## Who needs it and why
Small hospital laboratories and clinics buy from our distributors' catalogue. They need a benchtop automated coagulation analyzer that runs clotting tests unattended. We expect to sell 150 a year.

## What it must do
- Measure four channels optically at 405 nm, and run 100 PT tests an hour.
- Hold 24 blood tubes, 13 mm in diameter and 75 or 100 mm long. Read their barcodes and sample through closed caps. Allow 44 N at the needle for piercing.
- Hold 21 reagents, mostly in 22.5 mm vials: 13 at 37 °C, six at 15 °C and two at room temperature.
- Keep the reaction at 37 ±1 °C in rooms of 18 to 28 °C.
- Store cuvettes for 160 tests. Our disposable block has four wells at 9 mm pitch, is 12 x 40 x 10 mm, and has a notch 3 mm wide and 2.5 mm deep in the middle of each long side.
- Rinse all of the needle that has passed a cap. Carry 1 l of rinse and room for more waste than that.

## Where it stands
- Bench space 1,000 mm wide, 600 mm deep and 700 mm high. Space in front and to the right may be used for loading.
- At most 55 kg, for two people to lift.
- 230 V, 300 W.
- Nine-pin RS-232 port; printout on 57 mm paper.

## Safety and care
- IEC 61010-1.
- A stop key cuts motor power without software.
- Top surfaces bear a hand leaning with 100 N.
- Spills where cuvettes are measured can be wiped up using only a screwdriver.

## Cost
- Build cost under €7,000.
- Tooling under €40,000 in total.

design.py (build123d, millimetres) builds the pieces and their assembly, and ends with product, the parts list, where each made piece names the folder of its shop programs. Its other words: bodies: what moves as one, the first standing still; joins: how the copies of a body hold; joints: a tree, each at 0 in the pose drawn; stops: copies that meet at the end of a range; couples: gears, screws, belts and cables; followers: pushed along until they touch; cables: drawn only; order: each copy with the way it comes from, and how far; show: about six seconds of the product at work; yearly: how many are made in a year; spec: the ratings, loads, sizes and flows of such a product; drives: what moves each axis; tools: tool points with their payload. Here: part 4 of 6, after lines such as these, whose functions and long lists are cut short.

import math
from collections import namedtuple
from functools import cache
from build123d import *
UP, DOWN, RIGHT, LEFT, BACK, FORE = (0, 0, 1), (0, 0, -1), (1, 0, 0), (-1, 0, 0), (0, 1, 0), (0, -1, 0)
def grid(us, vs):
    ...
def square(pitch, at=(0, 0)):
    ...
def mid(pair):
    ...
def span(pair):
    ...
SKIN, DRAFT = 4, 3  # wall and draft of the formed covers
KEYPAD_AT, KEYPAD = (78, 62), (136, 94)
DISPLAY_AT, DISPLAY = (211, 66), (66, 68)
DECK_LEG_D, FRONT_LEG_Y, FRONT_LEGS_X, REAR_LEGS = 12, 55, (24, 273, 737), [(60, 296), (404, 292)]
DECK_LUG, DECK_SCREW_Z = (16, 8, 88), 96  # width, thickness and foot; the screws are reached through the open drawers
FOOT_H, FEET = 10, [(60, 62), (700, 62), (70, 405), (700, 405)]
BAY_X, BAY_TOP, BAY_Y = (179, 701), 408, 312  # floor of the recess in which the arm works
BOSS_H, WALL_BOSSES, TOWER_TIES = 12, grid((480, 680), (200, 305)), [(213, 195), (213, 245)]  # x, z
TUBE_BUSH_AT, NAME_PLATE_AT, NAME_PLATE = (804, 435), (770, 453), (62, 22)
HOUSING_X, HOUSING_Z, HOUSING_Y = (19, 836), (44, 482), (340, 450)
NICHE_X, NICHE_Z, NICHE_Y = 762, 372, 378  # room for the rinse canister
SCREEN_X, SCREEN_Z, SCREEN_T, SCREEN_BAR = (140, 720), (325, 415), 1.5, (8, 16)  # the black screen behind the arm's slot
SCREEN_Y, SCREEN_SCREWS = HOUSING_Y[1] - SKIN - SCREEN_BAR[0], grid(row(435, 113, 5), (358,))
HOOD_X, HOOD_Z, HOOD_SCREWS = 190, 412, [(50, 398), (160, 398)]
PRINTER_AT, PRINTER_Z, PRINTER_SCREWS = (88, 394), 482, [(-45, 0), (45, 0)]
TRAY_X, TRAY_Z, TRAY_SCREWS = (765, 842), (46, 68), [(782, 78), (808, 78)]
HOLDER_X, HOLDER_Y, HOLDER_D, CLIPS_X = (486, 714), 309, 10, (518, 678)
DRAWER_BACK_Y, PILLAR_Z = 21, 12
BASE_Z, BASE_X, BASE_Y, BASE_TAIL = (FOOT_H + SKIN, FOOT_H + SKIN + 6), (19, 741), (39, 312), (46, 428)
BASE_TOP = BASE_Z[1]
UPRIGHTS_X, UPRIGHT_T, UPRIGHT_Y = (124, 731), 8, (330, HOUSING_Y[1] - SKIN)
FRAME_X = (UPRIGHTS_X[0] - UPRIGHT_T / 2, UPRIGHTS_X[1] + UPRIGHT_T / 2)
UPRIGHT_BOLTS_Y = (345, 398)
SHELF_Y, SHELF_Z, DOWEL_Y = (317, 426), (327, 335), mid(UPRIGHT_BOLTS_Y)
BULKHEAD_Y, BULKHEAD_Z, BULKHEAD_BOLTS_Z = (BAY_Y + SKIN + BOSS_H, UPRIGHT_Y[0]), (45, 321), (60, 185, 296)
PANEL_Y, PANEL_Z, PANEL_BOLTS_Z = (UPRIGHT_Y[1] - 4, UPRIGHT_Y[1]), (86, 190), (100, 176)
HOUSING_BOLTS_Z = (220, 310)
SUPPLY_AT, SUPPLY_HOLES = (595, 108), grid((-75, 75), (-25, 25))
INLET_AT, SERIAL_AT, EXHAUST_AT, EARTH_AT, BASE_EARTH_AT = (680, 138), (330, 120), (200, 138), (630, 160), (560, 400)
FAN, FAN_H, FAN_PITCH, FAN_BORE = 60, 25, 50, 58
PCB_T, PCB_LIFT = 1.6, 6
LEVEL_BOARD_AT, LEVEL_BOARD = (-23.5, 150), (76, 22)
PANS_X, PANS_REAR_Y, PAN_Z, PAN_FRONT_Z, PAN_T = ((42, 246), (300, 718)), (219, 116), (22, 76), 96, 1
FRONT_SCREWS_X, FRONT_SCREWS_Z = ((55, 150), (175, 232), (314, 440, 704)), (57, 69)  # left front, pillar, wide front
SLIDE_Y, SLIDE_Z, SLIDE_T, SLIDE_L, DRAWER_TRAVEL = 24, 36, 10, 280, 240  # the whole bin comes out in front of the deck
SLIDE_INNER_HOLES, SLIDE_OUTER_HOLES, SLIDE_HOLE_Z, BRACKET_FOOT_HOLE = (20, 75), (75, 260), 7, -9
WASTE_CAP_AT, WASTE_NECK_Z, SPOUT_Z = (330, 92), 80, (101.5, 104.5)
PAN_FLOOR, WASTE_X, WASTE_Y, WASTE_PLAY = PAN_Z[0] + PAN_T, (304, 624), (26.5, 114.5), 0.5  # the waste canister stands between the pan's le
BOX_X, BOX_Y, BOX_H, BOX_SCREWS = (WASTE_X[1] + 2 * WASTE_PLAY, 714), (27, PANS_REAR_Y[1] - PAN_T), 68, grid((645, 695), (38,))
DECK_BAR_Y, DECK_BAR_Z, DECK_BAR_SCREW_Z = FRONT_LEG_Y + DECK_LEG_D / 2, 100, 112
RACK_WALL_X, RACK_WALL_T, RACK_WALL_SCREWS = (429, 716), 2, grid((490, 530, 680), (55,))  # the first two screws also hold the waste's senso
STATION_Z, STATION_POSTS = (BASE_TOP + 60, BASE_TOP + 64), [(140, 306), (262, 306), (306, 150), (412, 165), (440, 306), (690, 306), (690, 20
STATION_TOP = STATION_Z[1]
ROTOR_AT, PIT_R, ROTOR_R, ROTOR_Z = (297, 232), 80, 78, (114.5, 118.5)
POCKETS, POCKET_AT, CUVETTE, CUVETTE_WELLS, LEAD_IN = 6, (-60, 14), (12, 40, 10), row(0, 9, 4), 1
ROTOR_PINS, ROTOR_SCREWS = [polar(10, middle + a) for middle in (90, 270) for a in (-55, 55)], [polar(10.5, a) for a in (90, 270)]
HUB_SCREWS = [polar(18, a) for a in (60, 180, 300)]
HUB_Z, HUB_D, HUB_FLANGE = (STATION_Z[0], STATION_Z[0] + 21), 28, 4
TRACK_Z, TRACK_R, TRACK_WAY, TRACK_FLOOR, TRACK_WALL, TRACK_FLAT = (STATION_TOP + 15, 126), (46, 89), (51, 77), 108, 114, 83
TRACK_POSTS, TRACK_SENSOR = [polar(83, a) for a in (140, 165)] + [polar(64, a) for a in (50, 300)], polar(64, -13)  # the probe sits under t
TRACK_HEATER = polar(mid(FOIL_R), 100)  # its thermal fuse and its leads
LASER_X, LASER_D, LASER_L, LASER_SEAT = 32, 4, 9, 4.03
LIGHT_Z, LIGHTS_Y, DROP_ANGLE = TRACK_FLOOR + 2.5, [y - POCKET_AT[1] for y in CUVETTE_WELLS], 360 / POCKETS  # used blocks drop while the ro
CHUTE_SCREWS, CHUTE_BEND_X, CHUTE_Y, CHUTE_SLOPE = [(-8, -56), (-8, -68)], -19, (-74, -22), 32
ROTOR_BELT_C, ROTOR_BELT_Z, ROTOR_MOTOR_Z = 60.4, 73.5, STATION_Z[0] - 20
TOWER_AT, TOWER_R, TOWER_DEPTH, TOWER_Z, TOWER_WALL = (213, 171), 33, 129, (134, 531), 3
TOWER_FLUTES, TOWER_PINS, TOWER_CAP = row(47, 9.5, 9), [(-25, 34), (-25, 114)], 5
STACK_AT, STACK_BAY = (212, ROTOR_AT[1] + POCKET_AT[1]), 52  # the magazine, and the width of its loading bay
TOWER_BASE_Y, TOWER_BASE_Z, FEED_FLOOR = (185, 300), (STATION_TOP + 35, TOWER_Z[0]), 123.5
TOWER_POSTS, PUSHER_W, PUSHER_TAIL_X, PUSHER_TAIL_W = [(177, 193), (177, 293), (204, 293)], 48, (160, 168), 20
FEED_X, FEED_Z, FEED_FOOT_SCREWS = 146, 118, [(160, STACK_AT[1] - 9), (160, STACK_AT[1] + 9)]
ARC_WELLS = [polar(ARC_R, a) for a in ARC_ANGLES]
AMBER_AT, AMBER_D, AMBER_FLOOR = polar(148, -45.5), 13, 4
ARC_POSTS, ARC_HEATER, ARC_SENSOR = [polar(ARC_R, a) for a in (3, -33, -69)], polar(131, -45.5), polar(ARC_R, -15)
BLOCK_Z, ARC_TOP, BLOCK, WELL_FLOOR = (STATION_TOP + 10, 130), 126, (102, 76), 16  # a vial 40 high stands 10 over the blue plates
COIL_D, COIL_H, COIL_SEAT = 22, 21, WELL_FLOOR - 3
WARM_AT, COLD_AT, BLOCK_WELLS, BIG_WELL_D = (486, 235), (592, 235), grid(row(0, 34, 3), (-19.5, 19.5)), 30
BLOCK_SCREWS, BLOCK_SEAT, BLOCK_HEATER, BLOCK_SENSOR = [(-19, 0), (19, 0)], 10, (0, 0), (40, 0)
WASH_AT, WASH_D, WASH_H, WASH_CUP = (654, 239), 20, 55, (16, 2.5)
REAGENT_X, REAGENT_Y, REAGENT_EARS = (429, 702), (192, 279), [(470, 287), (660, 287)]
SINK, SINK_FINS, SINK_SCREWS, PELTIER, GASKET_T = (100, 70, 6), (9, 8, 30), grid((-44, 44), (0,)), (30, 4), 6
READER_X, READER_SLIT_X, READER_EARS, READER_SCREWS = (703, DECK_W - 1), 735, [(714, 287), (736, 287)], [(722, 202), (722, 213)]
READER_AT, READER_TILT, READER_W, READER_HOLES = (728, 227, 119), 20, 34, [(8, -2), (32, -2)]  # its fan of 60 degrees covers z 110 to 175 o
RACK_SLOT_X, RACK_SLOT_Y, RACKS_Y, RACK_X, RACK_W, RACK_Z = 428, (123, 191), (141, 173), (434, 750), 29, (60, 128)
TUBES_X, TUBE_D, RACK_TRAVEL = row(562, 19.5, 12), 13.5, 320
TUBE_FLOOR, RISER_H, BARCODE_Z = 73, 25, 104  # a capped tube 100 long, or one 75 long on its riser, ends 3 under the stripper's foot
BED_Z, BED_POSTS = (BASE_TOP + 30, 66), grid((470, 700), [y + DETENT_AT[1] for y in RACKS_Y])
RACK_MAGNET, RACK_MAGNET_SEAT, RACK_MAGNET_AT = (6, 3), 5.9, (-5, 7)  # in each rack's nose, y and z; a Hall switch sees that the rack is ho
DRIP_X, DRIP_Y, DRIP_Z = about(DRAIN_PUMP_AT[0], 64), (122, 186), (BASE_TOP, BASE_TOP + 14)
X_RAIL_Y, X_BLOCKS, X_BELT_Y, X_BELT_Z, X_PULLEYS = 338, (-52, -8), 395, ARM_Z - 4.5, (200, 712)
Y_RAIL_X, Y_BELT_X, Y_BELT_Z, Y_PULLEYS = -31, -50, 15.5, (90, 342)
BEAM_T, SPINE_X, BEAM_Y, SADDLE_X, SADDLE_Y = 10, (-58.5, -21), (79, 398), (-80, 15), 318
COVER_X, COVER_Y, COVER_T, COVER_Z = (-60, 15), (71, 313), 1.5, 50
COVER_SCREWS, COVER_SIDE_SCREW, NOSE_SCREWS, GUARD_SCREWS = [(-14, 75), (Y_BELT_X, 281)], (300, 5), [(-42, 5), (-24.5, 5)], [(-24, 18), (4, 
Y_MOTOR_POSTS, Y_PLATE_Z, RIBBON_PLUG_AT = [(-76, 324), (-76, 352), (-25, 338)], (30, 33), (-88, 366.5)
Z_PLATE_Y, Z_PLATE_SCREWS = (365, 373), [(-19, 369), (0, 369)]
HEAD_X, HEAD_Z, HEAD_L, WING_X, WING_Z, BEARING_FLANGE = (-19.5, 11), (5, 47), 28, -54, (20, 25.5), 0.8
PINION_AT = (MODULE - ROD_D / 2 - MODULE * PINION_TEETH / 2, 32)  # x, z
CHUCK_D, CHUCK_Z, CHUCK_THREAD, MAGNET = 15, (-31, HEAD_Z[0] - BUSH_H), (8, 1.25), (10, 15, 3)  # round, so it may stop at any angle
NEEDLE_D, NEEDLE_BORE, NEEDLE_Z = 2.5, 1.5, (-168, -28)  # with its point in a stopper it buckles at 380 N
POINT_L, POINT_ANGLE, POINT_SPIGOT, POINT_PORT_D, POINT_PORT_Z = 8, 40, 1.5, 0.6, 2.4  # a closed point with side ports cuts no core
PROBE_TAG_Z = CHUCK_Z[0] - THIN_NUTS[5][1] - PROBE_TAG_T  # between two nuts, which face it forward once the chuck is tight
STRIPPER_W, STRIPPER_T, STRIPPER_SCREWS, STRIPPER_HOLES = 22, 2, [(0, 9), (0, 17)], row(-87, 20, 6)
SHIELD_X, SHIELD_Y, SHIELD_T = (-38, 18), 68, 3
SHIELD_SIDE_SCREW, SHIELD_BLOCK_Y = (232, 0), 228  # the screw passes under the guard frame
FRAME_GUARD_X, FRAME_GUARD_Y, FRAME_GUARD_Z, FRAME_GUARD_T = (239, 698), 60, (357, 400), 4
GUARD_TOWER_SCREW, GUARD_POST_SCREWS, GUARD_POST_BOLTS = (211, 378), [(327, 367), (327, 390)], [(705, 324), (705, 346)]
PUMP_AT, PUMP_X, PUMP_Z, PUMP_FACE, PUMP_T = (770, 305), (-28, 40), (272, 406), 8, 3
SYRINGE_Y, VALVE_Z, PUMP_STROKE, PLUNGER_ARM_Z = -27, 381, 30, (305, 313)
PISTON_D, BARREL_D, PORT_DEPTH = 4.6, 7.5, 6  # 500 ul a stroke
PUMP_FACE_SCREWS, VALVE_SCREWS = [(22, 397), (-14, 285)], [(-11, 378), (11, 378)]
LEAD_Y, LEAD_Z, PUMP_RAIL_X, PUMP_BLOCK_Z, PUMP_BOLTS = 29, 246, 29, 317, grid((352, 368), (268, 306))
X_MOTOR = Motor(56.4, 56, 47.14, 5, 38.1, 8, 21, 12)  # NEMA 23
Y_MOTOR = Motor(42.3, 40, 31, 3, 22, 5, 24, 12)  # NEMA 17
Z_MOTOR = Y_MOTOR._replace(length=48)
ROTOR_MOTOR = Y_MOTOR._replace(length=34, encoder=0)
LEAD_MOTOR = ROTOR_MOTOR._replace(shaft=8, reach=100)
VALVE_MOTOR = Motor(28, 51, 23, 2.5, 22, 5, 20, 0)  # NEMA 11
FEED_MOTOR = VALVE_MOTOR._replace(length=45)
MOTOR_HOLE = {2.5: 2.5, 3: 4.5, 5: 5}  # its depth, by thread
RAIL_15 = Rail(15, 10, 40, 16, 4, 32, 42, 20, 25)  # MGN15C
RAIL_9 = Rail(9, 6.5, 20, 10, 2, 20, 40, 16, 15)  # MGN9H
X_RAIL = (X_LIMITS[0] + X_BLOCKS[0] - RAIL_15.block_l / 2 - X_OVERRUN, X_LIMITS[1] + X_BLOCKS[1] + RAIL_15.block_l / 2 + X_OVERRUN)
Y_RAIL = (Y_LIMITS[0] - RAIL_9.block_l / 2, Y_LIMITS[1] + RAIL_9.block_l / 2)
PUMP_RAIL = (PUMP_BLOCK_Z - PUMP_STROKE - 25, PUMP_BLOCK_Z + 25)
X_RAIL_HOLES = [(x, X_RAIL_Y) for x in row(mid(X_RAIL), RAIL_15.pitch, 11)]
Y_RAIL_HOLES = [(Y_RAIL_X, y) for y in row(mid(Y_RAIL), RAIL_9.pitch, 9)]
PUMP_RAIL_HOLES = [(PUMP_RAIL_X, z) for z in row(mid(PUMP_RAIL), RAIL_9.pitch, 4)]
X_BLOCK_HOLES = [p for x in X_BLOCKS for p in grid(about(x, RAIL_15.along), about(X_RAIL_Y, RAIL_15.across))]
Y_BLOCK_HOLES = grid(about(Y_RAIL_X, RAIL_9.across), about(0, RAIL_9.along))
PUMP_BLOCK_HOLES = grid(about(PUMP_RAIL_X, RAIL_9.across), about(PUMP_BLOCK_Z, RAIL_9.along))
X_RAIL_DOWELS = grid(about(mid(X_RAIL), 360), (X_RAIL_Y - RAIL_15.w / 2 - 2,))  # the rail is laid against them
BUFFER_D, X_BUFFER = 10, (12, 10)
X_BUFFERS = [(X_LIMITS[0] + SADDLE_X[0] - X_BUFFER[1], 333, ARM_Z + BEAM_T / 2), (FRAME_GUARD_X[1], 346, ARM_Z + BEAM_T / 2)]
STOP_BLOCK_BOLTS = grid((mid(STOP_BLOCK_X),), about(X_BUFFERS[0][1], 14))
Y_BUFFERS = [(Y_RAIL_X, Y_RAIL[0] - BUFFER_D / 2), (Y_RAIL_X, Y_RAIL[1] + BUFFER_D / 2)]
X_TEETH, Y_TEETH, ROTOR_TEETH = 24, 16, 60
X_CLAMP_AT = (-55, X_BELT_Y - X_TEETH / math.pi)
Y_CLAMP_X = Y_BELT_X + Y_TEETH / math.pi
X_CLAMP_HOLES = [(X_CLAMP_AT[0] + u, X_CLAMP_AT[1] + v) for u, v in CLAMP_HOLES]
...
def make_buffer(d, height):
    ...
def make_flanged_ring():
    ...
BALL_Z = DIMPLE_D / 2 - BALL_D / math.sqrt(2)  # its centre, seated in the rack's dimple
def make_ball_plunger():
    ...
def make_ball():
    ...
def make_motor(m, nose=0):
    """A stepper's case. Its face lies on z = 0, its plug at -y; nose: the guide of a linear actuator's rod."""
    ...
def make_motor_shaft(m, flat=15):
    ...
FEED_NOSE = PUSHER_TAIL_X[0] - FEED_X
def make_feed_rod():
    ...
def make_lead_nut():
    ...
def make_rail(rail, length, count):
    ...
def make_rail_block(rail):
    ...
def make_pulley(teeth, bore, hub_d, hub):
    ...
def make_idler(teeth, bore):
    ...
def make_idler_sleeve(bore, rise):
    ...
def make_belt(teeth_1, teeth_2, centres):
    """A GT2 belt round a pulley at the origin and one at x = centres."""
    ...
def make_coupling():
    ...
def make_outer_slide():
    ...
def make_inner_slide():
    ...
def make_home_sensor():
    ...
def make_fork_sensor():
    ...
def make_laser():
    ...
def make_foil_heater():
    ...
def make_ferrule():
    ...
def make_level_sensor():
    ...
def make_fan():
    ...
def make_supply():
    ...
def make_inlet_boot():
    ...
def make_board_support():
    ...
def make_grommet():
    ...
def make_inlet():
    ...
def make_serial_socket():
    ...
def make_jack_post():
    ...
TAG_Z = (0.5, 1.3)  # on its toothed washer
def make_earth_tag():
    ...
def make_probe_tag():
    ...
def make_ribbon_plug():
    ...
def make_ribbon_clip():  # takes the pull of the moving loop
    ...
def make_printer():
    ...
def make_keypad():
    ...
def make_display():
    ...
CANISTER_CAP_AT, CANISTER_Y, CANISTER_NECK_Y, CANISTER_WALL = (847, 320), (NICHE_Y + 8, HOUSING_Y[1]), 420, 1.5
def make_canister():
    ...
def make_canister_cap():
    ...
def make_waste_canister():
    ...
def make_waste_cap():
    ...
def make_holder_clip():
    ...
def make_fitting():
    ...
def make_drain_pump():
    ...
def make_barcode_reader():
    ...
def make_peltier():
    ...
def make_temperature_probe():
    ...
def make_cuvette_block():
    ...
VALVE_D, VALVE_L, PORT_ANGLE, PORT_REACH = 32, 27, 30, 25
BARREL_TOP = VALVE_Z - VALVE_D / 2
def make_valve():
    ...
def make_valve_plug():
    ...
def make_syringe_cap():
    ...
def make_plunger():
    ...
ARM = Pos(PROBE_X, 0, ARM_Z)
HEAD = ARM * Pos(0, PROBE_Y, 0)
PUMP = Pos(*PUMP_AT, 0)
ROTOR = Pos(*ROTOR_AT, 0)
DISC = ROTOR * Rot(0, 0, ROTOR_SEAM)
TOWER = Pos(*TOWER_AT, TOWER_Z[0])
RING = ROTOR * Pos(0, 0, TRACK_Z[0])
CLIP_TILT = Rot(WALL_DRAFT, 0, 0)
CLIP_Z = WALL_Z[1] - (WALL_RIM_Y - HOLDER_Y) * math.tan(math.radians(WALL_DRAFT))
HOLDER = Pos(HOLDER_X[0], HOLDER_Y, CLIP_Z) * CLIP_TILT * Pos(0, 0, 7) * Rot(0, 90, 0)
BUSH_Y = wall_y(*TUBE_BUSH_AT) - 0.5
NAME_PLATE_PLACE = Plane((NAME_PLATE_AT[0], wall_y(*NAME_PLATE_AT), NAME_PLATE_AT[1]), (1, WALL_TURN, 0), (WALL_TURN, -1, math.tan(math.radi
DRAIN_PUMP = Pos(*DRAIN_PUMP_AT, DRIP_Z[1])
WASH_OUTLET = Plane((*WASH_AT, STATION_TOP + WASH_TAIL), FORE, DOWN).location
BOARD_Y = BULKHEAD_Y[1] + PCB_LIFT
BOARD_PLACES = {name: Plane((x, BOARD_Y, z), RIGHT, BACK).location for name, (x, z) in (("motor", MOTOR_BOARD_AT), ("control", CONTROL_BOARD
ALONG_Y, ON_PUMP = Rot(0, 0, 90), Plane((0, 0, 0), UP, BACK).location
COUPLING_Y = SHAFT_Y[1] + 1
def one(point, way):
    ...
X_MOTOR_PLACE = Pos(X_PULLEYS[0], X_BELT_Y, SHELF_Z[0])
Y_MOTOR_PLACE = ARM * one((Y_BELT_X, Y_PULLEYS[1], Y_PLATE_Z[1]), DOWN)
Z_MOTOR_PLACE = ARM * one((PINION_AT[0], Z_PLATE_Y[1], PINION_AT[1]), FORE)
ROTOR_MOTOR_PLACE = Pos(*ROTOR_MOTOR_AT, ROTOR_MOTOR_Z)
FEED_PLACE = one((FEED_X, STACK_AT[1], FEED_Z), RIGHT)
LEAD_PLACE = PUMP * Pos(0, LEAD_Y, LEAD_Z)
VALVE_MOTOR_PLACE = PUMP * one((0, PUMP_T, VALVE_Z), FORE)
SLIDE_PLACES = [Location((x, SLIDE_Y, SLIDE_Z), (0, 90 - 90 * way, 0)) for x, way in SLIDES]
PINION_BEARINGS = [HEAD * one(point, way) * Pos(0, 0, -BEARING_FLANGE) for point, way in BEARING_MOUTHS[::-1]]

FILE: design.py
NOSE_BEARING = ARM * one((PINION_AT[0], BEAM_Y[0], PINION_AT[1]), FORE)
ROTOR_BEARINGS = [ROTOR * Pos(0, 0, z) for z in (HUB_Z[0], HUB_Z[1] - 7)]
RACK_WALL_Y = RACK_SLOT_Y[0] + 1 - RACK_WALL_T
WASTE_SENSORS = [Plane((x, RACK_WALL_Y, z), UP, FORE).location for x, z in RACK_WALL_SCREWS[:2]]  # the canister is in its place; it is full
HALL_PLACE = HEAD * Plane((Z_SENSOR_AT[0], HEAD_L / 2, Z_SENSOR_AT[1]), UP, FORE).location
RACK_SENSORS = [Plane(p, UP, LEFT).location for p in at_x(RACK_SENSORS_AT, RACK_SLOT_X + 1)]
RACK_PLACES = [Pos(RACK_X[0], y, RACK_Z[0]) for y in RACKS_Y]
RISERS = [(x, y, TUBE_FLOOR) for y in RACKS_Y for x in TUBES_X]
DOWELS = [TOWER * Pos(*p) for p in at_z(TOWER_PINS, -6) + at_z(TOWER_PINS, span(TOWER_Z) - 9)] + at_z(grid(UPRIGHTS_X, (DOWEL_Y,)), SHELF_Z[0] - 6) + at_z(X_RAIL_DOWELS, SHELF_Z[0] - 0.5)
DOWELS += [DISC * one(p, DOWN) for p in at_z(ROTOR_PINS, ROTOR_Z[1] - 0.5)] + [on * one(p, way) * Pos(0, 0, -FLAG_PIN_DEPTH) for on, p, way in ((Pos(), FEED_PIN_AT, BACK), (PUMP, PUMP_PIN_AT, LEFT))]
SENSOR_PLACES = [
    Pos(*X_SENSOR_AT, SHELF_Z[1]),
    ARM * Location((*Y_SENSOR_AT, BEAM_T + Y_SENSOR_LIFT), (0, 0, -90)),
    WASTE_SENSORS[0],
]
FORK_POSTS = {
    "rotor": Plane((*ROTOR_SENSOR_AT, STATION_Z[0]), FORE, DOWN).location,
    "feed": Plane((*FEED_SENSOR_AT, STATION_TOP), FORE, UP).location,
    "syringe": PUMP * Plane((PUMP_SENSOR_AT[0], PUMP_T, PUMP_SENSOR_AT[1]), DOWN, BACK).location,
}
FORKS = {name: post * Pos(0, 0, FORK_LIFTS[name]) for name, post in FORK_POSTS.items()}
EARTH_PLACES = [one((EARTH_AT[0], PANEL_Y[0], EARTH_AT[1]), FORE), Pos(*BASE_EARTH_AT, BASE_TOP)]
HEATERS = shifted([TRACK_HEATER, ARC_HEATER], ROTOR_AT) + shifted([BLOCK_HEATER], WARM_AT)
PROBES = shifted([TRACK_SENSOR, ARC_SENSOR], ROTOR_AT) + shifted([BLOCK_SENSOR], WARM_AT)
HEATED_Z = (TRACK_Z[0], BLOCK_Z[0], BLOCK_Z[0])
STIRRED = shifted(ARC_WELLS[1:5], ROTOR_AT) + shifted(BLOCK_WELLS, WARM_AT)

# ---- Screws: what each set holds, its size, the body that it is on, and the places of its heads
# Set screws, and all screws in metal on motors and moving bodies, go in with thread locker.
Screws = namedtuple("Screws", "size body places")


def screws(size, points, way, on=Pos(), body="frame"):
    return Screws(size, body, [on * place for place in facing(points, way)])


SCREWS = {
    "feet": screws("ISO4762 M4x12", at_z(FEET, FOOT_H - 4), DOWN),
    "uprights": screws("ISO10642 M5x16", at_z(grid(UPRIGHTS_X, UPRIGHT_BOLTS_Y), BASE_Z[0]), DOWN),
    "deck legs": screws("ISO10642 M4x16", at_z(DECK_LEGS + REAR_LEGS, BASE_Z[0]), DOWN),
    "deck": screws("ISO7380 M4x16", at_y(grid(FRONT_LEGS_X, (DECK_SCREW_Z,)), LUG_Y - DECK_LUG[1] / 2), FORE),
    "deck bar": screws("ISO7380 M4x12", at_y(DECK_BAR_SCREWS, DECK_BAR_Y + span(SPOUT_Z)), BACK),
    "cross member": screws("ISO4762 M5x16", at_z(grid(UPRIGHTS_X, UPRIGHT_BOLTS_Y), SHELF_Z[1]), UP),
    "bulkhead": screws("ISO7380 M4x10", at_y(BULKHEAD_BOLTS, BULKHEAD_Y[0]), FORE),
    "supply": screws("ISO7380 M4x6", at_y(shifted(SUPPLY_HOLES, SUPPLY_AT), BULKHEAD_Y[0]), FORE),
    "boards": screws("ISO7380 M3x6", at_y(BOARD_POSTS, BOARD_Y + PCB_T), BACK),
    "panel": screws("ISO7380 M4x10", at_y(grid(UPRIGHTS_X, PANEL_BOLTS_Z), PANEL_Y[1]), BACK),
    "inlet": screws("ISO7380 M3x6", at_y(INLET_SCREWS, PANEL_Y[1] + 3), BACK),
    **{f"earth {k + 1}": screws("ISO7380 M4x6", [(0, 0, TAG_Z[1])], UP, place) for k, place in enumerate(EARTH_PLACES)},
    "exhaust fan": screws("ISO4762 M4x30", at_y(square(FAN_PITCH, EXHAUST_AT), PANEL_Y[0] - FAN_H), FORE),
    "cooler fan": screws("ISO4762 M4x30", at_z(square(FAN_PITCH, COLD_AT), BASE_TOP + FAN_H), UP),
    "drain pump": screws("ISO4762 M3x20", at_z(DRAIN_PUMP_SCREWS, DRIP_Z[1] + 2), UP),
    "wall": screws("ISO7380 M4x10", at_y(WALL_BOSSES, BULKHEAD_Y[1]), BACK),
    "tower": screws("ISO4762 M4x35", at_y(TOWER_TIES, BULKHEAD_Y[1]), BACK),
    "housing": screws("ISO7380 M4x12", at_y(grid(UPRIGHTS_X, HOUSING_BOLTS_Z), HOUSING_Y[1]), BACK),
    "hood": screws("ISO7380 M4x12", at_y(HOOD_SCREWS, HOUSING_Y[1]), BACK),
    "screen": screws("ISO7380 M3x8", at_y(SCREEN_SCREWS, SCREEN_Y - SCREEN_T), FORE),
    "tray": screws("ISO7380 M4x12", at_y(TRAY_SCREWS, NICHE_Y + 4), BACK),
    "printer": screws("TAPPING 2.9x9.5", at_z(shifted(PRINTER_SCREWS, PRINTER_AT), PRINTER_Z + 2), UP),
    "left front": screws("ISO7380 M4x10", at_y(grid(FRONT_SCREWS_X[0], FRONT_SCREWS_Z), DRAWER_BACK_Y + PAN_T), BACK, body="left drawer"),
    "pillar": screws("ISO7380 M4x10", at_y(grid(FRONT_SCREWS_X[1], FRONT_SCREWS_Z), DRAWER_BACK_Y + PAN_T), BACK, body="left drawer"),
    "wide front": screws("ISO7380 M4x10", at_y(grid(FRONT_SCREWS_X[2], FRONT_SCREWS_Z), DRAWER_BACK_Y + PAN_T), BACK, body="wide drawer"),
    "accessory box": screws("TAPPING 2.9x9.5", at_y(BOX_SCREWS, PANS_REAR_Y[1]), BACK, body="wide drawer"),
    **{f"inner slide {k}": screws("ISO7380 M3x4", at_x(grid([SLIDE_Y + y for y in SLIDE_INNER_HOLES], (SLIDE_Z,)), x + way * (SLIDE_T + PAN_T)), (way, 0, 0), body=("left drawer", "wide drawer")[k // 2]) for k, (x, way) in enumerate(SLIDES)},
    **{f"outer slide {k}": screws("ISO7380 M3x4", at_x(grid([SLIDE_Y + y for y in SLIDE_OUTER_HOLES], (SLIDE_Z + SLIDE_HOLE_Z,)), x - way * 1.5), (-way, 0, 0)) for k, (x, way) in enumerate(SLIDES)},
    **{f"slide feet {k}": screws("ISO7380 M3x6", at_z(BRACKET_FEET[2 * k] + BRACKET_FEET[2 * k + 1], BASE_TOP + 1.5), UP) for k in (0, 1)},
    "rack bed": screws("ISO4762 M4x12", at_z(BED_POSTS, RACK_Z[0] - 5), UP),
    "rack wall": screws("ISO7380 M3x8", at_y(RACK_WALL_SCREWS[2:], RACK_WALL_Y), FORE),
    "level sensor": screws("ISO7380 M3x12", [(0, 0, 4)], UP, WASTE_SENSORS[1]),
    "rack sensors": screws("ISO7380 M3x12", at_x(RACK_SENSORS_AT, RACK_SLOT_X + 1 - SENSOR_LUG), LEFT),
    "bed end": screws("ISO10642 M3x10", at_x(BED_END_SCREWS, RACK_X[1] + 3), RIGHT),
    "station": screws("ISO7380 M4x10", at_z(STATION_POSTS, STATION_TOP), UP),
    "reader": screws("ISO7380 M3x6", at_x(READER_SIDE_SCREWS, READER_AT[0] - READER_W / 2 - READER_BRACKET_T), LEFT),
    "reader bracket": screws("ISO7380 M3x6", at_z(READER_SCREWS, STATION_TOP + READER_BRACKET_T), UP),
    "reader cover": screws("ISO4762 M3x8", at_z(READER_EARS, STATION_TOP + 4), UP),
    "reagent housing": screws("ISO4762 M3x8", at_z(REAGENT_EARS, STATION_TOP + 4), UP),
    "hub": screws("ISO4762 M3x8", at_z(HUB_SCREWS, STATION_TOP + HUB_FLANGE), UP, ROTOR),
    "rotor": screws("ISO7380 M3x8", at_z(ROTOR_SCREWS, ROTOR_Z[1]), UP, DISC, "rotor"),
    "rotor flag": screws("ISO7380 M3x6", [(0, 0, ROTOR_SHAFT_Z - FLAG_T)], DOWN, ROTOR, "rotor"),
    "rotor pulley": screws("ISO4026 M3x4", [(8, 0, ROTOR_SHAFT_Z + 3.5)], RIGHT, ROTOR, "rotor"),
    "rotor motor": screws("ISO4762 M3x28", at_z(square(ROTOR_MOTOR.pitch, ROTOR_MOTOR_AT), STATION_TOP), UP),
    "rotor motor pulley": screws("ISO4026 M3x4", [(6, 0, ROTOR_BELT_Z - 7.5 - ROTOR_MOTOR_Z)], RIGHT, ROTOR_MOTOR_PLACE, "rotor motor"),
    "ring": screws("ISO4762 M3x10", at_z(TRACK_POSTS, TRACK_FLOOR - 5), UP, ROTOR),
    "chute": screws("ISO7380 M3x5", at_z(CHUTE_SCREWS, -1), DOWN, RING),
    "tower base": screws("ISO4762 M4x16", at_z(TOWER_POSTS, TOWER_Z[0] - 5), UP),
    "feed motor": screws("ISO4762 M2.5x4", at_z(square(FEED_MOTOR.pitch), 2), UP, FEED_PLACE),
    "feed bracket": screws("ISO7380 M3x6", at_z(FEED_FOOT_SCREWS, STATION_TOP + 2), UP),
    "pusher": screws("ISO10642 M3x14", [(PUSHER_TAIL_X[1], STACK_AT[1], FEED_Z)], RIGHT, body="pusher"),
    "arc block": screws("ISO4762 M3x16", at_z(ARC_POSTS, BLOCK_Z[0] + BLOCK_SEAT), UP, ROTOR),
    "warm block": screws("ISO4762 M3x16", at_z(WARM_POSTS, BLOCK_Z[0] + BLOCK_SEAT), UP),
    "cold block": screws("ISO4762 M3x20", at_z(shifted(BLOCK_SCREWS, COLD_AT), BLOCK_Z[0] + BLOCK_SEAT), UP),
    "heat sink": screws("ISO4762 M3x10", at_z(shifted(SINK_SCREWS, COLD_AT), STATION_TOP + SINK[2]), UP),
    "x rail": screws("ISO4762 M3x12", at_z(X_RAIL_HOLES, SHELF_Z[1] + RAIL_15.h - 4.5), UP),
    "x motor": screws("ISO4762 M5x12", at_z(square(X_MOTOR.pitch), -5), DOWN, X_MOTOR_PLACE),
    "x pulley": screws("ISO4026 M3x4", [(7.5, 0, X_BELT_Z - 8 - SHELF_Z[0])], RIGHT, X_MOTOR_PLACE, "x motor"),
    "x idler": screws("ISO4762 M5x35", [(X_PULLEYS[1], X_BELT_Y, X_BELT_Z + 5)], UP),
    "x blocks": screws("ISO4762 M3x8", at_z(X_BLOCK_HOLES, BEAM_T - 5.5), UP, ARM, "beam"),
    "x clamp": screws("TAPPING 2.9x13", at_z(X_CLAMP_HOLES, BEAM_T - 5.5), UP, ARM, "beam"),
    "y rail": screws("ISO4762 M3x10", at_z(Y_RAIL_HOLES, BEAM_T + RAIL_9.h - 3.5), UP, ARM, "beam"),
    "y motor": screws("ISO7380 M3x6", at_z(square(Y_MOTOR.pitch), span(Y_PLATE_Z)), UP, Y_MOTOR_PLACE, "beam"),
    "y motor plate": screws("ISO4762 M3x8", at_z(Y_MOTOR_POSTS, Y_PLATE_Z[1]), UP, ARM, "beam"),
    "ribbon plug": screws("ISO7380 M3x6", at_z(PLUG_SCREWS, Y_PLATE_Z[1] + 3), UP, ARM, "beam"),
    "y pulley": screws("ISO4026 M3x4", [(6, 0, Y_PLATE_Z[1] - Y_BELT_Z - 7.5)], RIGHT, Y_MOTOR_PLACE, "y motor"),
    "y idler": screws("ISO4762 M3x25", [(Y_BELT_X, Y_PULLEYS[0], Y_BELT_Z + 5)], UP, ARM, "beam"),
    "y block": screws("ISO4762 M3x8", at_z(Y_BLOCK_HOLES, WING_Z[1]), UP, HEAD, "head"),
    "y clamp": screws("TAPPING 2.9x13", at_z(Y_CLAMP_HOLES, WING_Z[1]), UP, HEAD, "head"),
    "z motor plate": screws("ISO10642 M4x16", at_z(Z_PLATE_SCREWS, 0), DOWN, ARM, "beam"),
    "z motor": screws("ISO4762 M3x12", at_z(square(Z_MOTOR.pitch), span(Z_PLATE_Y)), UP, Z_MOTOR_PLACE, "beam"),
    "coupling rear": screws("ISO4026 M3x4", [(PINION_AT[0] + 6, COUPLING_Y + 6, PINION_AT[1])], RIGHT, ARM, "z motor"),
    "coupling front": screws("ISO4026 M3x4", [(PINION_AT[0] + 6, COUPLING_Y - 6, PINION_AT[1])], RIGHT, ARM, "z motor"),
    "nose": screws("ISO10642 M3x14", at_y(NOSE_SCREWS, COVER_Y[0]), FORE, ARM, "beam"),
    "cover": screws("ISO7380 M3x6", at_z(COVER_SCREWS, COVER_Z + COVER_T), UP, ARM, "beam"),
    "cover side": screws("ISO7380 M3x8", at_x([COVER_SIDE_SCREW], COVER_X[0]), LEFT, ARM, "beam"),
    "level board": screws("ISO7380 M3x5", at_z(LEVEL_POSTS, -5 - PCB_T), DOWN, ARM, "beam"),
    "hall sensor": screws("ISO7380 M3x12", [(0, 0, 4)], UP, HALL_PLACE, "head"),
    "stripper": screws("ISO7380 M3x8", at_y(STRIPPER_SCREWS, HEAD_L / 2 + STRIPPER_T), BACK, HEAD, "head"),
    "y flag": screws("ISO7380 M3x5", at_z(FLAG_SCREWS, WING_Z[1] + FLAG_T), UP, HEAD, "head"),
    "shield front": screws("ISO7380 M3x10", at_y(GUARD_SCREWS, SHIELD_Y), FORE, ARM, "beam"),
    "shield right": screws("ISO7380 M3x6", at_x([SHIELD_SIDE_SCREW], SHIELD_X[1]), RIGHT, ARM, "beam"),
    "shield left": screws("ISO7380 M3x10", at_x([SHIELD_BLOCK_SCREW], SHIELD_X[0]), LEFT, ARM, "beam"),
    "shield block": screws("ISO4762 M3x20", at_z([SHIELD_BLOCK_AT], -15), DOWN, ARM, "beam"),
    "guard post": screws("ISO4762 M5x16", at_z(GUARD_POST_BOLTS, SHELF_Z[0]), DOWN),
    "stop block": screws("ISO4762 M5x16", at_z(STOP_BLOCK_BOLTS, SHELF_Z[0]), DOWN),
    "guard right": screws("ISO7380 M4x10", at_x(GUARD_POST_SCREWS, FRAME_GUARD_X[1] - FRAME_GUARD_T), LEFT),
    "guard left": screws("ISO7380 M4x8", at_x([GUARD_TOWER_SCREW], TOWER_AT[0] + TOWER_R), RIGHT),
    "pump": screws("ISO7380 M4x10", at_x(PUMP_BOLTS, FRAME_X[1] + PUMP_T), RIGHT),
    "pump rail": screws("ISO4762 M3x6", at_y(PUMP_RAIL_HOLES, PUMP_T + RAIL_9.h - 3.5), BACK, PUMP),
    "pump block": screws("ISO7380 M3x10", at_y(PUMP_BLOCK_HOLES, CARRIAGE_Y[1]), BACK, PUMP, "plunger"),
    "lead motor": screws("ISO7380 M3x6", at_z(square(LEAD_MOTOR.pitch), PUMP_T), UP, LEAD_PLACE),
    "lead nut": screws("ISO4762 M3x10", at_z(NUT_SCREWS, CARRIAGE_Z[1] + 3.5), UP, PUMP, "plunger"),
    "valve motor": screws("ISO4762 M2.5x5", at_z(square(VALVE_MOTOR.pitch), PUMP_T), UP, VALVE_MOTOR_PLACE),
    "pump face": screws("ISO7380 M3x12", at_y(PUMP_FACE_SCREWS, -PUMP_FACE), FORE, PUMP),
    "valve": screws("ISO4762 M2.5x30", at_y(VALVE_SCREWS, 3 - PUMP_FACE - VALVE_L), FORE, PUMP),
    "plunger": screws("ISO4762 M2.5x12", [(0, SYRINGE_Y, PLUNGER_ARM_Z[0] - 0.6)], DOWN, PUMP, "plunger"),
    **{f"sensor {k + 1}": screws("ISO7380 M3x12" if k == 2 else "ISO7380 M3x8", [(0, 0, 4)], UP, place, "beam" if k == 1 else "frame") for k, place in enumerate(SENSOR_PLACES)},
    **{f"{name} fork": screws("ISO7380 M3x8", [(0, 0, SENSOR_LUG)], UP, place) for name, place in FORKS.items()},
}
SCREW_KINDS = {"ISO4762": "Cap screw", "ISO7380": "Button screw", "ISO10642": "Countersunk screw", "ISO4026": "Set screw", "TAPPING": "Tapping screw"}


def screw_name(size):
    standard, measure = size.split()
    return f"{SCREW_KINDS[standard]} {measure}"


def fitted(size):
    return [place * make_screw(size) for s in SCREWS.values() if s.size == size for place in s.places]


def screw_copies(key):
    size, keys = SCREWS[key].size, list(SCREWS)
    first = sum(len(SCREWS[k].places) for k in keys[: keys.index(key)] if SCREWS[k].size == size)
    return [f"{screw_name(size)}-{first + k + 1}" for k in range(len(SCREWS[key].places))]


def each(piece, places, on=Pos()):
    """Copies of a piece at places, or upright at points."""
    return [on * (place if isinstance(place, Location) else Pos(*place)) * piece for place in places]


if __name__ == "__main__":
    assembly = Compound(children=[
        Pos() * make_base_plate(),  # Base plate-1
        *each(make_upright(), grid(UPRIGHTS_X, (0,))),  # Upright
        Pos() * make_cross_member(),  # Cross member-1
        Pos() * make_bulkhead(),  # Bulkhead-1
        Pos() * make_connector_panel(),  # Connector panel-1
        Pos() * make_tub(),  # Tub-1
        *each(make_foot(), at_z(FEET, FOOT_H)),  # Foot
        Pos() * make_deck(),  # Deck-1
        Pos() * make_display_band(),  # Display band-1
        *each(make_front_deck_leg(), at_z(DECK_LEGS, BASE_TOP)),  # Front deck leg
        *each(make_deck_lug(), at_z(grid(FRONT_LEGS_X, (LUG_Y,)), DECK_LUG[2])),  # Deck lug
        *each(make_rear_deck_leg(), at_z(REAR_LEGS, BASE_TOP)),  # Rear deck leg
        Pos() * make_deck_bar(),  # Deck bar-1
        Pos() * make_rack_wall(),  # Rack wall-1
        on_deck(*KEYPAD_AT).location * make_keypad(),  # Keypad-1
        on_deck(*DISPLAY_AT, -SKIN).location * make_display(),  # Display-1
        on_deck(*ROTOR_AT).location * make_arc_plate(),  # Arc plate-1
        on_deck(*shifted([AMBER_AT], ROTOR_AT)[0]).location * make_amber_ring(),  # Amber ring-1
        Pos() * make_wall(),  # Wall-1
        *each(make_wall_boss(), facing(at_y(WALL_BOSSES, BAY_Y + SKIN), BACK)),  # Wall boss
        *each(make_wall_spacer(), facing(at_y(TOWER_TIES, BAY_Y + SKIN), BACK) + facing(at_y(TOWER_TIES, BAY_Y), FORE)),  # Wall spacer
        one((TUBE_BUSH_AT[0], BUSH_Y, TUBE_BUSH_AT[1]), FORE) * make_tube_bush(),  # Tube bush-1
        NAME_PLATE_PLACE * make_name_plate(),  # Name plate-1
        *each(make_holder_clip(), [Pos(x, HOLDER_Y, CLIP_Z) * CLIP_TILT for x in CLIPS_X]),  # Holder clip
        HOLDER * make_tube_holder(),  # Tube holder-1
        Pos() * make_rear_housing(),  # Rear housing-1
        Pos() * make_screen_bar(),  # Screen bar-1
        Pos() * make_slot_screen(),  # Slot screen-1
        Pos() * make_printer_hood(),  # Printer hood-1
        Pos(*PRINTER_AT, PRINTER_Z) * make_printer(),  # Printer-1
        Pos() * make_canister_tray(),  # Canister tray-1
        Pos() * make_canister(),  # Rinse canister-1
        one((CANISTER_CAP_AT[0], CANISTER_NECK_Y, CANISTER_CAP_AT[1]), FORE) * make_canister_cap(),  # Rinse cap-1
        one((SUPPLY_AT[0], BULKHEAD_Y[1], SUPPLY_AT[1]), BACK) * make_supply(),  # Power supply-1
        one((INLET_AT[0], PANEL_Y[1], INLET_AT[1]), BACK) * make_inlet(),  # Mains inlet-1
        one((INLET_AT[0], PANEL_Y[1], INLET_AT[1]), BACK) * make_inlet_boot(),  # Inlet boot-1
        *each(make_grommet(), at_z(LEAD_HOLES, STATION_Z[0])),  # Grommet
        *each(make_board_support(), facing(at_y(BOARD_SUPPORTS, BULKHEAD_Y[1]), BACK)),  # Board support
        one((SERIAL_AT[0], PANEL_Y[1], SERIAL_AT[1]), BACK) * make_serial_socket(),  # Serial socket-1
        *each(make_jack_post(), facing(at_y(SERIAL_SCREWS, PANEL_Y[1] + 1), BACK)),  # Jack post
        *each(make_ring(4.3, 8, TAG_Z[0]), EARTH_PLACES),  # Toothed washer
        *each(make_earth_tag(), EARTH_PLACES),  # Earth tag
        *each(make_fan(), [(*COLD_AT, BASE_TOP), one((EXHAUST_AT[0], PANEL_Y[0], EXHAUST_AT[1]), FORE)]),  # Fan
        Pos(*COLD_AT, BASE_TOP) * make_fan_shroud(),  # Fan shroud-1
        BOARD_PLACES["motor"] * make_motor_board(),  # Motor board-1
        BOARD_PLACES["control"] * make_control_board(),  # Control board-1

        BOARD_PLACES["optics"] * make_optics_board(),  # Optics board-1
        ARM * Plane((*LEVEL_BOARD_AT, -5), FORE, DOWN).location * make_level_board(),  # Level board-1
        *each(make_ring(3, 4.2, 8), facing(at_y(BOARD_POSTS, BULKHEAD_Y[0]), BACK)),  # Board standoff
        Pos() * make_drip_tray(),  # Drip tray-1
        DRAIN_PUMP * make_drain_pump(),  # Drain pump-1
        Pos() * make_left_front(),  # Left front-1
        Pos() * make_pillar_front(),  # Pillar front-1
        Pos() * make_wide_front(),  # Wide front-1
        Pos() * make_left_pan(),  # Left pan-1
        Pos() * make_wide_pan(),  # Wide pan-1
        Pos(mid(BIN_X), mid(BIN_Y), PAN_FLOOR) * make_cuvette_bin(),  # Cuvette bin-1
        Pos() * make_waste_canister(),  # Waste canister-1
        Pos(*WASTE_CAP_AT, WASTE_NECK_Z) * make_waste_cap(),  # Waste cap-1
        WASTE_SENSORS[1] * make_level_sensor(),  # Waste level sensor-1
        Pos() * make_accessory_box(),  # Accessory box-1
        Pos() * make_canister_stop(),  # Canister stop-1
        *each(make_outer_slide(), SLIDE_PLACES),  # Outer slide
        *each(make_inner_slide(), SLIDE_PLACES),  # Inner slide
        *each(make_slide_bracket(), [Location((x, BRACKET_Y, BASE_TOP), (0, 0, 90 - 90 * way)) for x, way in SLIDES]),  # Slide bracket
        Pos() * make_rack_bed(),  # Rack bed-1
        Pos() * make_bed_end(),  # Bed end-1
        *each(make_sample_rack(), RACK_PLACES),  # Sample rack
        *each(make_pin(*RACK_MAGNET), [rack * one((0, *RACK_MAGNET_AT), RIGHT) for rack in RACK_PLACES]),  # Rack magnet
        *each(make_ring(6.4, 13, RISER_H), RISERS),  # Tube riser
        *each(make_ball_plunger(), at_z(DETENTS, RACK_Z[0])),  # Ball plunger
        *each(make_ball(), at_z(DETENTS, RACK_Z[0] + BALL_Z)),  # Plunger ball
        Pos() * make_station_plate(),  # Station plate-1
        ROTOR * Pos(0, 0, HUB_Z[0]) * make_rotor_hub(),  # Rotor hub-1
        *each(make_ring(12.5, 22, 7), ROTOR_BEARINGS),  # Rotor bearing outer
        *each(make_ring(8, 12.5, 7), ROTOR_BEARINGS),  # Rotor bearing inner
        DISC * Pos(0, 0, ROTOR_SHAFT_Z) * make_rotor_shaft(),  # Rotor shaft-1
        ROTOR * Pos(0, 0, ROTOR_SHAFT_Z - FLAG_T) * make_rotor_flag(),  # Rotor flag-1
        ROTOR * Pos(0, 0, HUB_Z[0] - 2) * make_ring(8.1, 12, 2),  # Rotor shim-1
        ROTOR * Pos(0, 0, ROTOR_SHAFT_Z) * make_pulley(ROTOR_TEETH, 8, 20, 7),  # Rotor pulley-1
        *each(make_rotor(), [Location((0, 0, ROTOR_Z[0]), (0, 0, a)) for a in (0, 180)], DISC),  # Rotor
        ROTOR * Pos(0, 0, ROTOR_BELT_Z) * make_belt(ROTOR_TEETH, Y_TEETH, ROTOR_BELT_C),  # Rotor belt-1
        ROTOR_MOTOR_PLACE * make_motor(ROTOR_MOTOR),  # Rotor motor-1
        ROTOR_MOTOR_PLACE * make_motor_shaft(ROTOR_MOTOR, 21),  # Rotor motor shaft-1
        *each(make_ring(3.2, 6, STATION_Z[0] - ROTOR_MOTOR_Z), square(ROTOR_MOTOR.pitch), ROTOR_MOTOR_PLACE),  # Motor spacer
        *each(make_pulley(Y_TEETH, 5, 13, 6), [(*ROTOR_MOTOR_AT, ROTOR_BELT_Z - 10.5), ARM * one((Y_BELT_X, Y_PULLEYS[1], Y_BELT_Z + 10.5), DOWN)]),  # Small pulley
        RING * make_optics_ring(),  # Optics ring-1
        RING * make_foil_heater(),  # Foil heater-1
        *each(make_laser(), facing(at_x(grid(LIGHTS_Y, (LIGHT_Z,)), LASER_X), RIGHT), ROTOR),  # Laser
        *each(make_pin(4, 5), facing(at_x(grid(LIGHTS_Y, (LIGHT_Z,)), TRACK_FLAT), LEFT), ROTOR),  # Photodiode
        RING * make_chute(),  # Chute-1
        *each(make_cuvette_block(), [(*STACK_AT, FEED_FLOOR), *[ROTOR * Rot(0, 0, a) * Pos(*POCKET_AT, TRACK_FLOOR) for a in (-60, -120, 180)]]),  # Cuvette block
        Pos() * make_tower_base(),  # Tower base-1
        TOWER * make_tower(),  # Tower-1
        TOWER * Pos(0, 0, span(TOWER_Z)) * make_tower_cap(),  # Tower cap-1
        *each(make_pin(4, 12), DOWELS),  # Dowel
        Pos(*STACK_AT, FEED_FLOOR) * make_pusher(),  # Pusher-1
        Pos(FEED_X, STACK_AT[1], STATION_TOP) * make_feed_bracket(),  # Feed bracket-1
        FEED_PLACE * make_motor(FEED_MOTOR, FEED_NOSE),  # Feed actuator-1
        FEED_PLACE * make_feed_rod(),  # Feed actuator rod-1
        ROTOR * Pos(0, 0, BLOCK_Z[0]) * make_arc_block(),  # Arc block-1
        Pos(*WARM_AT, BLOCK_Z[0]) * make_warm_block(),  # Warm block-1
        Pos(*COLD_AT, BLOCK_Z[0]) * make_cold_block(),  # Cold block-1
        Pos(*COLD_AT, STATION_TOP + SINK[2]) * make_peltier(),  # Peltier cooler-1
        Pos(*COLD_AT, STATION_TOP + SINK[2]) * make_cold_gasket(),  # Cold gasket-1
        Pos(*COLD_AT, STATION_TOP) * make_heat_sink(),  # Heat sink-1
        *each(make_pin(6, 20), at_z(HEATERS[1:], BLOCK_Z[0])),  # Heater
        *each(make_temperature_probe(), facing([(*p, z) for p, z in zip(PROBES, HEATED_Z)], DOWN) + at_z(shifted([BLOCK_SENSOR], COLD_AT), BLOCK_Z[1])),  # Temperature probe
        *each(make_pin(COIL_D, COIL_H), at_z(STIRRED, BLOCK_Z[0] + COIL_SEAT - COIL_H)),  # Stirrer coil
        Pos() * make_reagent_housing(),  # Reagent housing-1
        on_deck(0, 0, -2).location * make_reagent_plate(),  # Reagent plate-1
        Pos(*WASH_AT, STATION_TOP) * make_wash_well(),  # Wash well-1
        *each(make_fitting(), [(*WASTE_CAP_AT, SPOUT_Z[1]), WASH_OUTLET]),  # Hose fitting
        READER * make_barcode_reader(),  # Barcode reader-1
        Pos() * make_reader_bracket(),  # Reader bracket-1
        Pos() * make_reader_cover(),  # Reader cover-1
        Pos(mid(X_RAIL), X_RAIL_Y, SHELF_Z[1]) * make_rail(RAIL_15, span(X_RAIL), len(X_RAIL_HOLES)),  # X rail-1
        *each(make_rail_block(RAIL_15), [(x, X_RAIL_Y, -RAIL_15.top) for x in X_BLOCKS], ARM),  # X rail block
        X_MOTOR_PLACE * make_motor(X_MOTOR),  # X motor-1
        X_MOTOR_PLACE * make_motor_shaft(X_MOTOR),  # X motor shaft-1
        Pos(X_PULLEYS[0], X_BELT_Y, X_BELT_Z - 11.5) * make_pulley(X_TEETH, 8, 16, 7),  # X pulley-1
        Pos(X_PULLEYS[1], X_BELT_Y, X_BELT_Z) * make_idler(X_TEETH, 5),  # X idler-1
        Pos(X_PULLEYS[1], X_BELT_Y, X_BELT_Z) * make_idler_sleeve(5, X_BELT_Z - SHELF_Z[1]),  # X idler sleeve-1
        Pos(X_PULLEYS[0], X_BELT_Y, X_BELT_Z) * make_belt(X_TEETH, X_TEETH, span(X_PULLEYS)),  # X belt-1
        *each(make_buffer(*X_BUFFER), map(one, X_BUFFERS, (RIGHT, LEFT))),  # X buffer
        Pos() * make_stop_block(),  # Stop block-1
        *each(make_buffer(BUFFER_D, 8), at_z(Y_BUFFERS, BEAM_T), ARM),  # Y buffer
        ARM * make_beam(),  # Beam-1
        *each(make_belt_clamp(), [ARM * Pos(*X_CLAMP_AT, 0), HEAD * Pos(Y_CLAMP_X, 0, WING_Z[0]) * ALONG_Y]),  # Belt clamp
        ARM * Pos(Y_RAIL_X, mid(Y_RAIL), BEAM_T) * ALONG_Y * make_rail(RAIL_9, span(Y_RAIL), len(Y_RAIL_HOLES)),  # Y rail-1
        HEAD * Pos(Y_RAIL_X, 0, BEAM_T) * ALONG_Y * make_rail_block(RAIL_9),  # Y rail block-1
        ARM * Pos(0, 0, Y_PLATE_Z[0]) * make_y_motor_plate(),  # Y motor plate-1
        Y_MOTOR_PLACE * make_motor(Y_MOTOR),  # Y motor-1
        Y_MOTOR_PLACE * make_motor_shaft(Y_MOTOR, 18),  # Y motor shaft-1
        ARM * Pos(Y_BELT_X, Y_PULLEYS[0], Y_BELT_Z) * make_idler(Y_TEETH, 3),  # Y idler-1
        ARM * Pos(Y_BELT_X, Y_PULLEYS[0], Y_BELT_Z) * make_idler_sleeve(3, Y_BELT_Z - BEAM_T),  # Y idler sleeve-1
        ARM * Pos(Y_BELT_X, Y_PULLEYS[0], Y_BELT_Z) * ALONG_Y * make_belt(Y_TEETH, Y_TEETH, span(Y_PULLEYS)),  # Y belt-1
        ARM * Pos(*RIBBON_PLUG_AT, Y_PLATE_Z[1]) * make_ribbon_plug(),  # Ribbon plug-1
        Pos(RIBBON_SLOT_AT[0] - 20, RIBBON_SLOT_AT[1], SHELF_Z[1]) * make_ribbon_clip(),  # Ribbon clip-1
        ARM * make_z_motor_plate(),  # Z motor plate-1
        Z_MOTOR_PLACE * make_motor(Z_MOTOR),  # Z motor-1
        Z_MOTOR_PLACE * make_motor_shaft(Z_MOTOR),  # Z motor shaft-1
        ARM * one((PINION_AT[0], COUPLING_Y, PINION_AT[1]), FORE) * make_coupling(),  # Coupling-1
        ARM * one((PINION_AT[0], SHAFT_Y[0], PINION_AT[1]), BACK) * make_square_shaft(),  # Square shaft-1
        ARM * make_nose_plate(),  # Nose plate-1
        NOSE_BEARING * make_ring(5.6, 9, 4),  # Nose bearing outer-1
        NOSE_BEARING * make_ring(4, 5.6, 4),  # Nose bearing inner-1
        ARM * make_beam_cover(),  # Beam cover-1
        ARM * one((COVER_X[1] - COVER_T, *SHIELD_SIDE_SCREW), LEFT) * make_clinch_nut(),  # Clinch nut-1
        HEAD * make_probe_head(),  # Probe head-1
        *each(make_guide_bush(), [(0, 0, HEAD_Z[1]), one((0, 0, HEAD_Z[0]), DOWN)], HEAD),  # Guide bush
        HEAD * one((PINION_AT[0], 0, PINION_AT[1]), BACK) * make_pinion(),  # Pinion-1
        *each(make_flanged_ring(), PINION_BEARINGS),  # Pinion bearing outer
        *each(make_ring(8, 10.5, 4), PINION_BEARINGS),  # Pinion bearing inner
        HEAD * make_z_rod(),  # Z rod-1
        HEAD * make_needle_chuck(),  # Needle chuck-1
        HEAD * Pos(0, 0, NEEDLE_Z[0] + POINT_L) * make_needle(),  # Needle-1
        HEAD * Pos(0, 0, NEEDLE_Z[0]) * make_needle_point(),  # Needle point-1
        HEAD * make_needle_collar(),  # Needle collar-1
        HEAD * make_ferrule(),  # Ferrule-1
        HEAD * Pos(0, 0, MAGNET_Z) * make_ring(*MAGNET),  # Ring magnet-1
        HEAD * Pos(0, 0, PROBE_TAG_Z) * make_probe_tag(),  # Probe tag-1
        *each(make_home_sensor(), [HALL_PLACE, *RACK_SENSORS]),  # Hall sensor
        HEAD * make_stripper(),  # Stripper-1
        HEAD * Pos(0, 0, WING_Z[1]) * make_y_flag(),  # Y flag-1
        ARM * make_probe_shield(),  # Probe shield-1
        ARM * make_shield_block(),  # Shield block-1
        Pos() * make_guard_frame(),  # Guard frame-1
        Pos() * make_guard_post(),  # Guard post-1
        *each(make_home_sensor(), SENSOR_PLACES),  # Home sensor
        *each(make_fork_sensor(), FORKS.values()),  # Fork sensor
        PUMP * make_pump_frame(),  # Pump frame-1
        PUMP * make_pump_face(),  # Pump face-1
        PUMP * make_pump_carriage(),  # Pump carriage-1
        PUMP * Pos(PUMP_RAIL_X, PUMP_T, mid(PUMP_RAIL)) * ON_PUMP * make_rail(RAIL_9, span(PUMP_RAIL), len(PUMP_RAIL_HOLES)),  # Pump rail-1
        PUMP * Pos(PUMP_RAIL_X, PUMP_T, PUMP_BLOCK_Z) * ON_PUMP * make_rail_block(RAIL_9),  # Pump rail block-1
        LEAD_PLACE * make_motor(LEAD_MOTOR),  # Pump motor-1
        LEAD_PLACE * make_motor_shaft(LEAD_MOTOR, 0),  # Pump lead screw-1
        PUMP * Pos(0, LEAD_Y, CARRIAGE_Z[1]) * make_lead_nut(),  # Pump lead nut-1
        VALVE_MOTOR_PLACE * make_motor(VALVE_MOTOR),  # Valve motor-1
        VALVE_MOTOR_PLACE * make_motor_shaft(VALVE_MOTOR),  # Valve motor shaft-1
        PUMP * make_valve(),  # Valve-1
        PUMP * make_valve_plug(),  # Valve plug-1
        PUMP * Pos(0, SYRINGE_Y, BARREL_TOP) * make_syringe_cap(),  # Syringe cap-1
        PUMP * Pos(0, SYRINGE_Y, PLUNGER_ARM_Z[1] + 9) * make_ring(PISTON_D + 0.05, BARREL_D, BARREL_TOP - PLUNGER_ARM_Z[1] - 18),  # Syringe barrel-1
        PUMP * Pos(0, SYRINGE_Y, PLUNGER_ARM_Z[1]) * make_plunger(),  # Syringe plunger-1
        *each(make_standoff(4, 60), at_z(STATION_POSTS, BASE_TOP)),  # Standoff M4x60
        *each(make_standoff(4, 30), at_z(BED_POSTS, BASE_TOP)),  # Standoff M4x30
        *each(make_standoff(4, 35), at_z(TOWER_POSTS, STATION_TOP)),  # Standoff M4x35
        *each(make_standoff(3, 15), at_z(TRACK_POSTS, STATION_TOP), ROTOR),  # Nylon standoff M3x15
        *each(make_standoff(3, 10), at_z(shifted(ARC_POSTS, ROTOR_AT) + WARM_POSTS, STATION_TOP)),  # Nylon standoff M3x10
        *each(make_standoff(3, Y_PLATE_Z[0] - BEAM_T), at_z(Y_MOTOR_POSTS, BEAM_T), ARM),  # Standoff M3x20
        FORK_POSTS["rotor"] * make_standoff(3, FORK_LIFTS["rotor"]),  # Standoff M3x12-1
        FORK_POSTS["feed"] * make_standoff(3, FORK_LIFTS["feed"]),  # Standoff M3x25-1
        *each(make_standoff(3, 5), facing(at_z(LEVEL_POSTS, 0), DOWN), ARM),  # Standoff M3x5
        ARM * Pos(*Y_SENSOR_AT, BEAM_T) * make_standoff(3, Y_SENSOR_LIFT),  # Standoff M3x8-1
        FORK_POSTS["syringe"] * make_standoff(3, FORK_LIFTS["syringe"]),  # Standoff M3x8-2
        ARM * Pos(*COVER_SCREWS[1], BEAM_T) * make_standoff(3, COVER_Z - BEAM_T),  # Standoff M3x40-1
        one((X_PULLEYS[1], X_BELT_Y, SHELF_Z[0]), DOWN) * make_nut(5, 1.5),  # Lock nut M5-1
        *each(make_nut(4), facing(at_y(HOOD_SCREWS, HOUSING_Y[1] - SKIN - 4) + at_y(TRAY_SCREWS, NICHE_Y - SKIN), FORE)),  # Nut M4
        *each(make_nut(3, 1.6), [ARM * one((Y_BELT_X, Y_PULLEYS[0], 0), DOWN), HEAD * one((Z_SENSOR_AT[0], HEAD_L / 2 + STRIPPER_T, Z_SENSOR_AT[1]), BACK)]),  # Lock nut M3
        *each(make_nut(3), facing(at_y(SERIAL_SCREWS, PANEL_Y[0]), FORE)),  # Nut M3
        *each(make_nut(5, thin=True), facing([(0, 0, CHUCK_Z[0]), (0, 0, PROBE_TAG_Z)], DOWN), HEAD),  # Thin nut M5
        one((*WASTE_CAP_AT, SPOUT_Z[0]), DOWN) * make_nut(6, thin=True),  # Thin nut M6-1
        one((*WASH_AT, STATION_Z[0]), DOWN) * make_nut(12, thin=True),  # Thin nut M12-1
        PUMP * one((0, SYRINGE_Y, PLUNGER_ARM_Z[0]), DOWN) * make_ring(2.6, 5.1, 0.6),  # Lock washer-1
        *fitted("ISO10642 M3x10"),  # Countersunk screw M3x10
        *fitted("ISO10642 M3x14"),  # Countersunk screw M3x14
        *fitted("ISO10642 M4x16"),  # Countersunk screw M4x16
        *fitted("ISO10642 M5x16"),  # Countersunk screw M5x16
        *fitted("ISO4026 M3x4"),  # Set screw M3x4
        *fitted("ISO4762 M2.5x4"),  # Cap screw M2.5x4
        *fitted("ISO4762 M2.5x5"),  # Cap screw M2.5x5
        *fitted("ISO4762 M2.5x12"),  # Cap screw M2.5x12
        *fitted("ISO4762 M2.5x30"),  # Cap screw M2.5x30
        *fitted("ISO4762 M3x6"),  # Cap screw M3x6
        *fitted("ISO4762 M3x8"),  # Cap screw M3x8
        *fitted("ISO4762 M3x10"),  # Cap screw M3x10
        *fitted("ISO4762 M3x12"),  # Cap screw M3x12
        *fitted("ISO4762 M3x16"),  # Cap screw M3x16
        *fitted("ISO4762 M3x20"),  # Cap screw M3x20
        *fitted("ISO4762 M3x25"),  # Cap screw M3x25
        *fitted("ISO4762 M3x28"),  # Cap screw M3x28
        *fitted("ISO4762 M4x12"),  # Cap screw M4x12
        *fitted("ISO4762 M4x16"),  # Cap screw M4x16
        *fitted("ISO4762 M4x30"),  # Cap screw M4x30
        *fitted("ISO4762 M4x35"),  # Cap screw M4x35
        *fitted("ISO4762 M5x12"),  # Cap screw M5x12
        *fitted("ISO4762 M5x16"),  # Cap screw M5x16
        *fitted("ISO4762 M5x35"),  # Cap screw M5x35
        *fitted("ISO7380 M3x4"),  # Button screw M3x4
        *fitted("ISO7380 M3x5"),  # Button screw M3x5
        *fitted("ISO7380 M3x6"),  # Button screw M3x6
        *fitted("ISO7380 M3x8"),  # Button screw M3x8
        *fitted("ISO7380 M3x10"),  # Button screw M3x10
        *fitted("ISO7380 M3x12"),  # Button screw M3x12
        *fitted("ISO7380 M4x6"),  # Button screw M4x6
        *fitted("ISO7380 M4x8"),  # Button screw M4x8
        *fitted("ISO7380 M4x10"),  # Button screw M4x10
        *fitted("ISO7380 M4x12"),  # Button screw M4x12
        *fitted("ISO7380 M4x16"),  # Button screw M4x16
        *fitted("TAPPING 2.9x9.5"),  # Tapping screw 2.9x9.5
        *fitted("TAPPING 2.9x13"),  # Tapping screw 2.9x13
    ])


# ---- The product
def copies(name, *numbers):
    """Copies of a piece, from the first number to the last."""
    return [f"{name}-{k}" for k in range(numbers[0], numbers[-1] + 1)]


def named(*names):
    """Copies by name; a name without a number is the piece's first copy."""
    flat = [n for name in names for n in ([name] if isinstance(name, str) else name)]
    return [n if n.rpartition("-")[2].isdigit() else f"{n}-1" for n in flat]


def place(on, *point):
    return [round(v, 3) for v in (on * Pos(*point)).position]


def made(name, material, finish, **more):
    return {name: {"folder": name.lower().replace(" ", "_"), "material": material, "finish": finish, **more}}


def bought(name, sold_as, material=None, finish=None, grams=None, **more):
    return {name: {"bought": sold_as, **{k: v for k, v in dict(material=material, finish=finish, grams=grams).items() if v}, **more}}


def thread(d, points, way, depth, male=False, pitch=None):
    return [{"male": male, "d": d, "pitch": pitch or PITCH[d], "from": list(p), "to": [a + depth * b for a, b in zip(p, way)]} for p in points]


def stepper(name, sold_as, m, grams, shaft="shaft"):
    tapped = thread(m.thread, at_z(square(m.pitch), 0), DOWN, MOTOR_HOLE[m.thread]) if m.thread < 5 else []
    return bought(name, sold_as, "steel and aluminium", "black paint", grams, threads=tapped) | (bought(f"{name} {shaft}", sold_as, "stainless steel 303", "ground steel") if shaft else {})
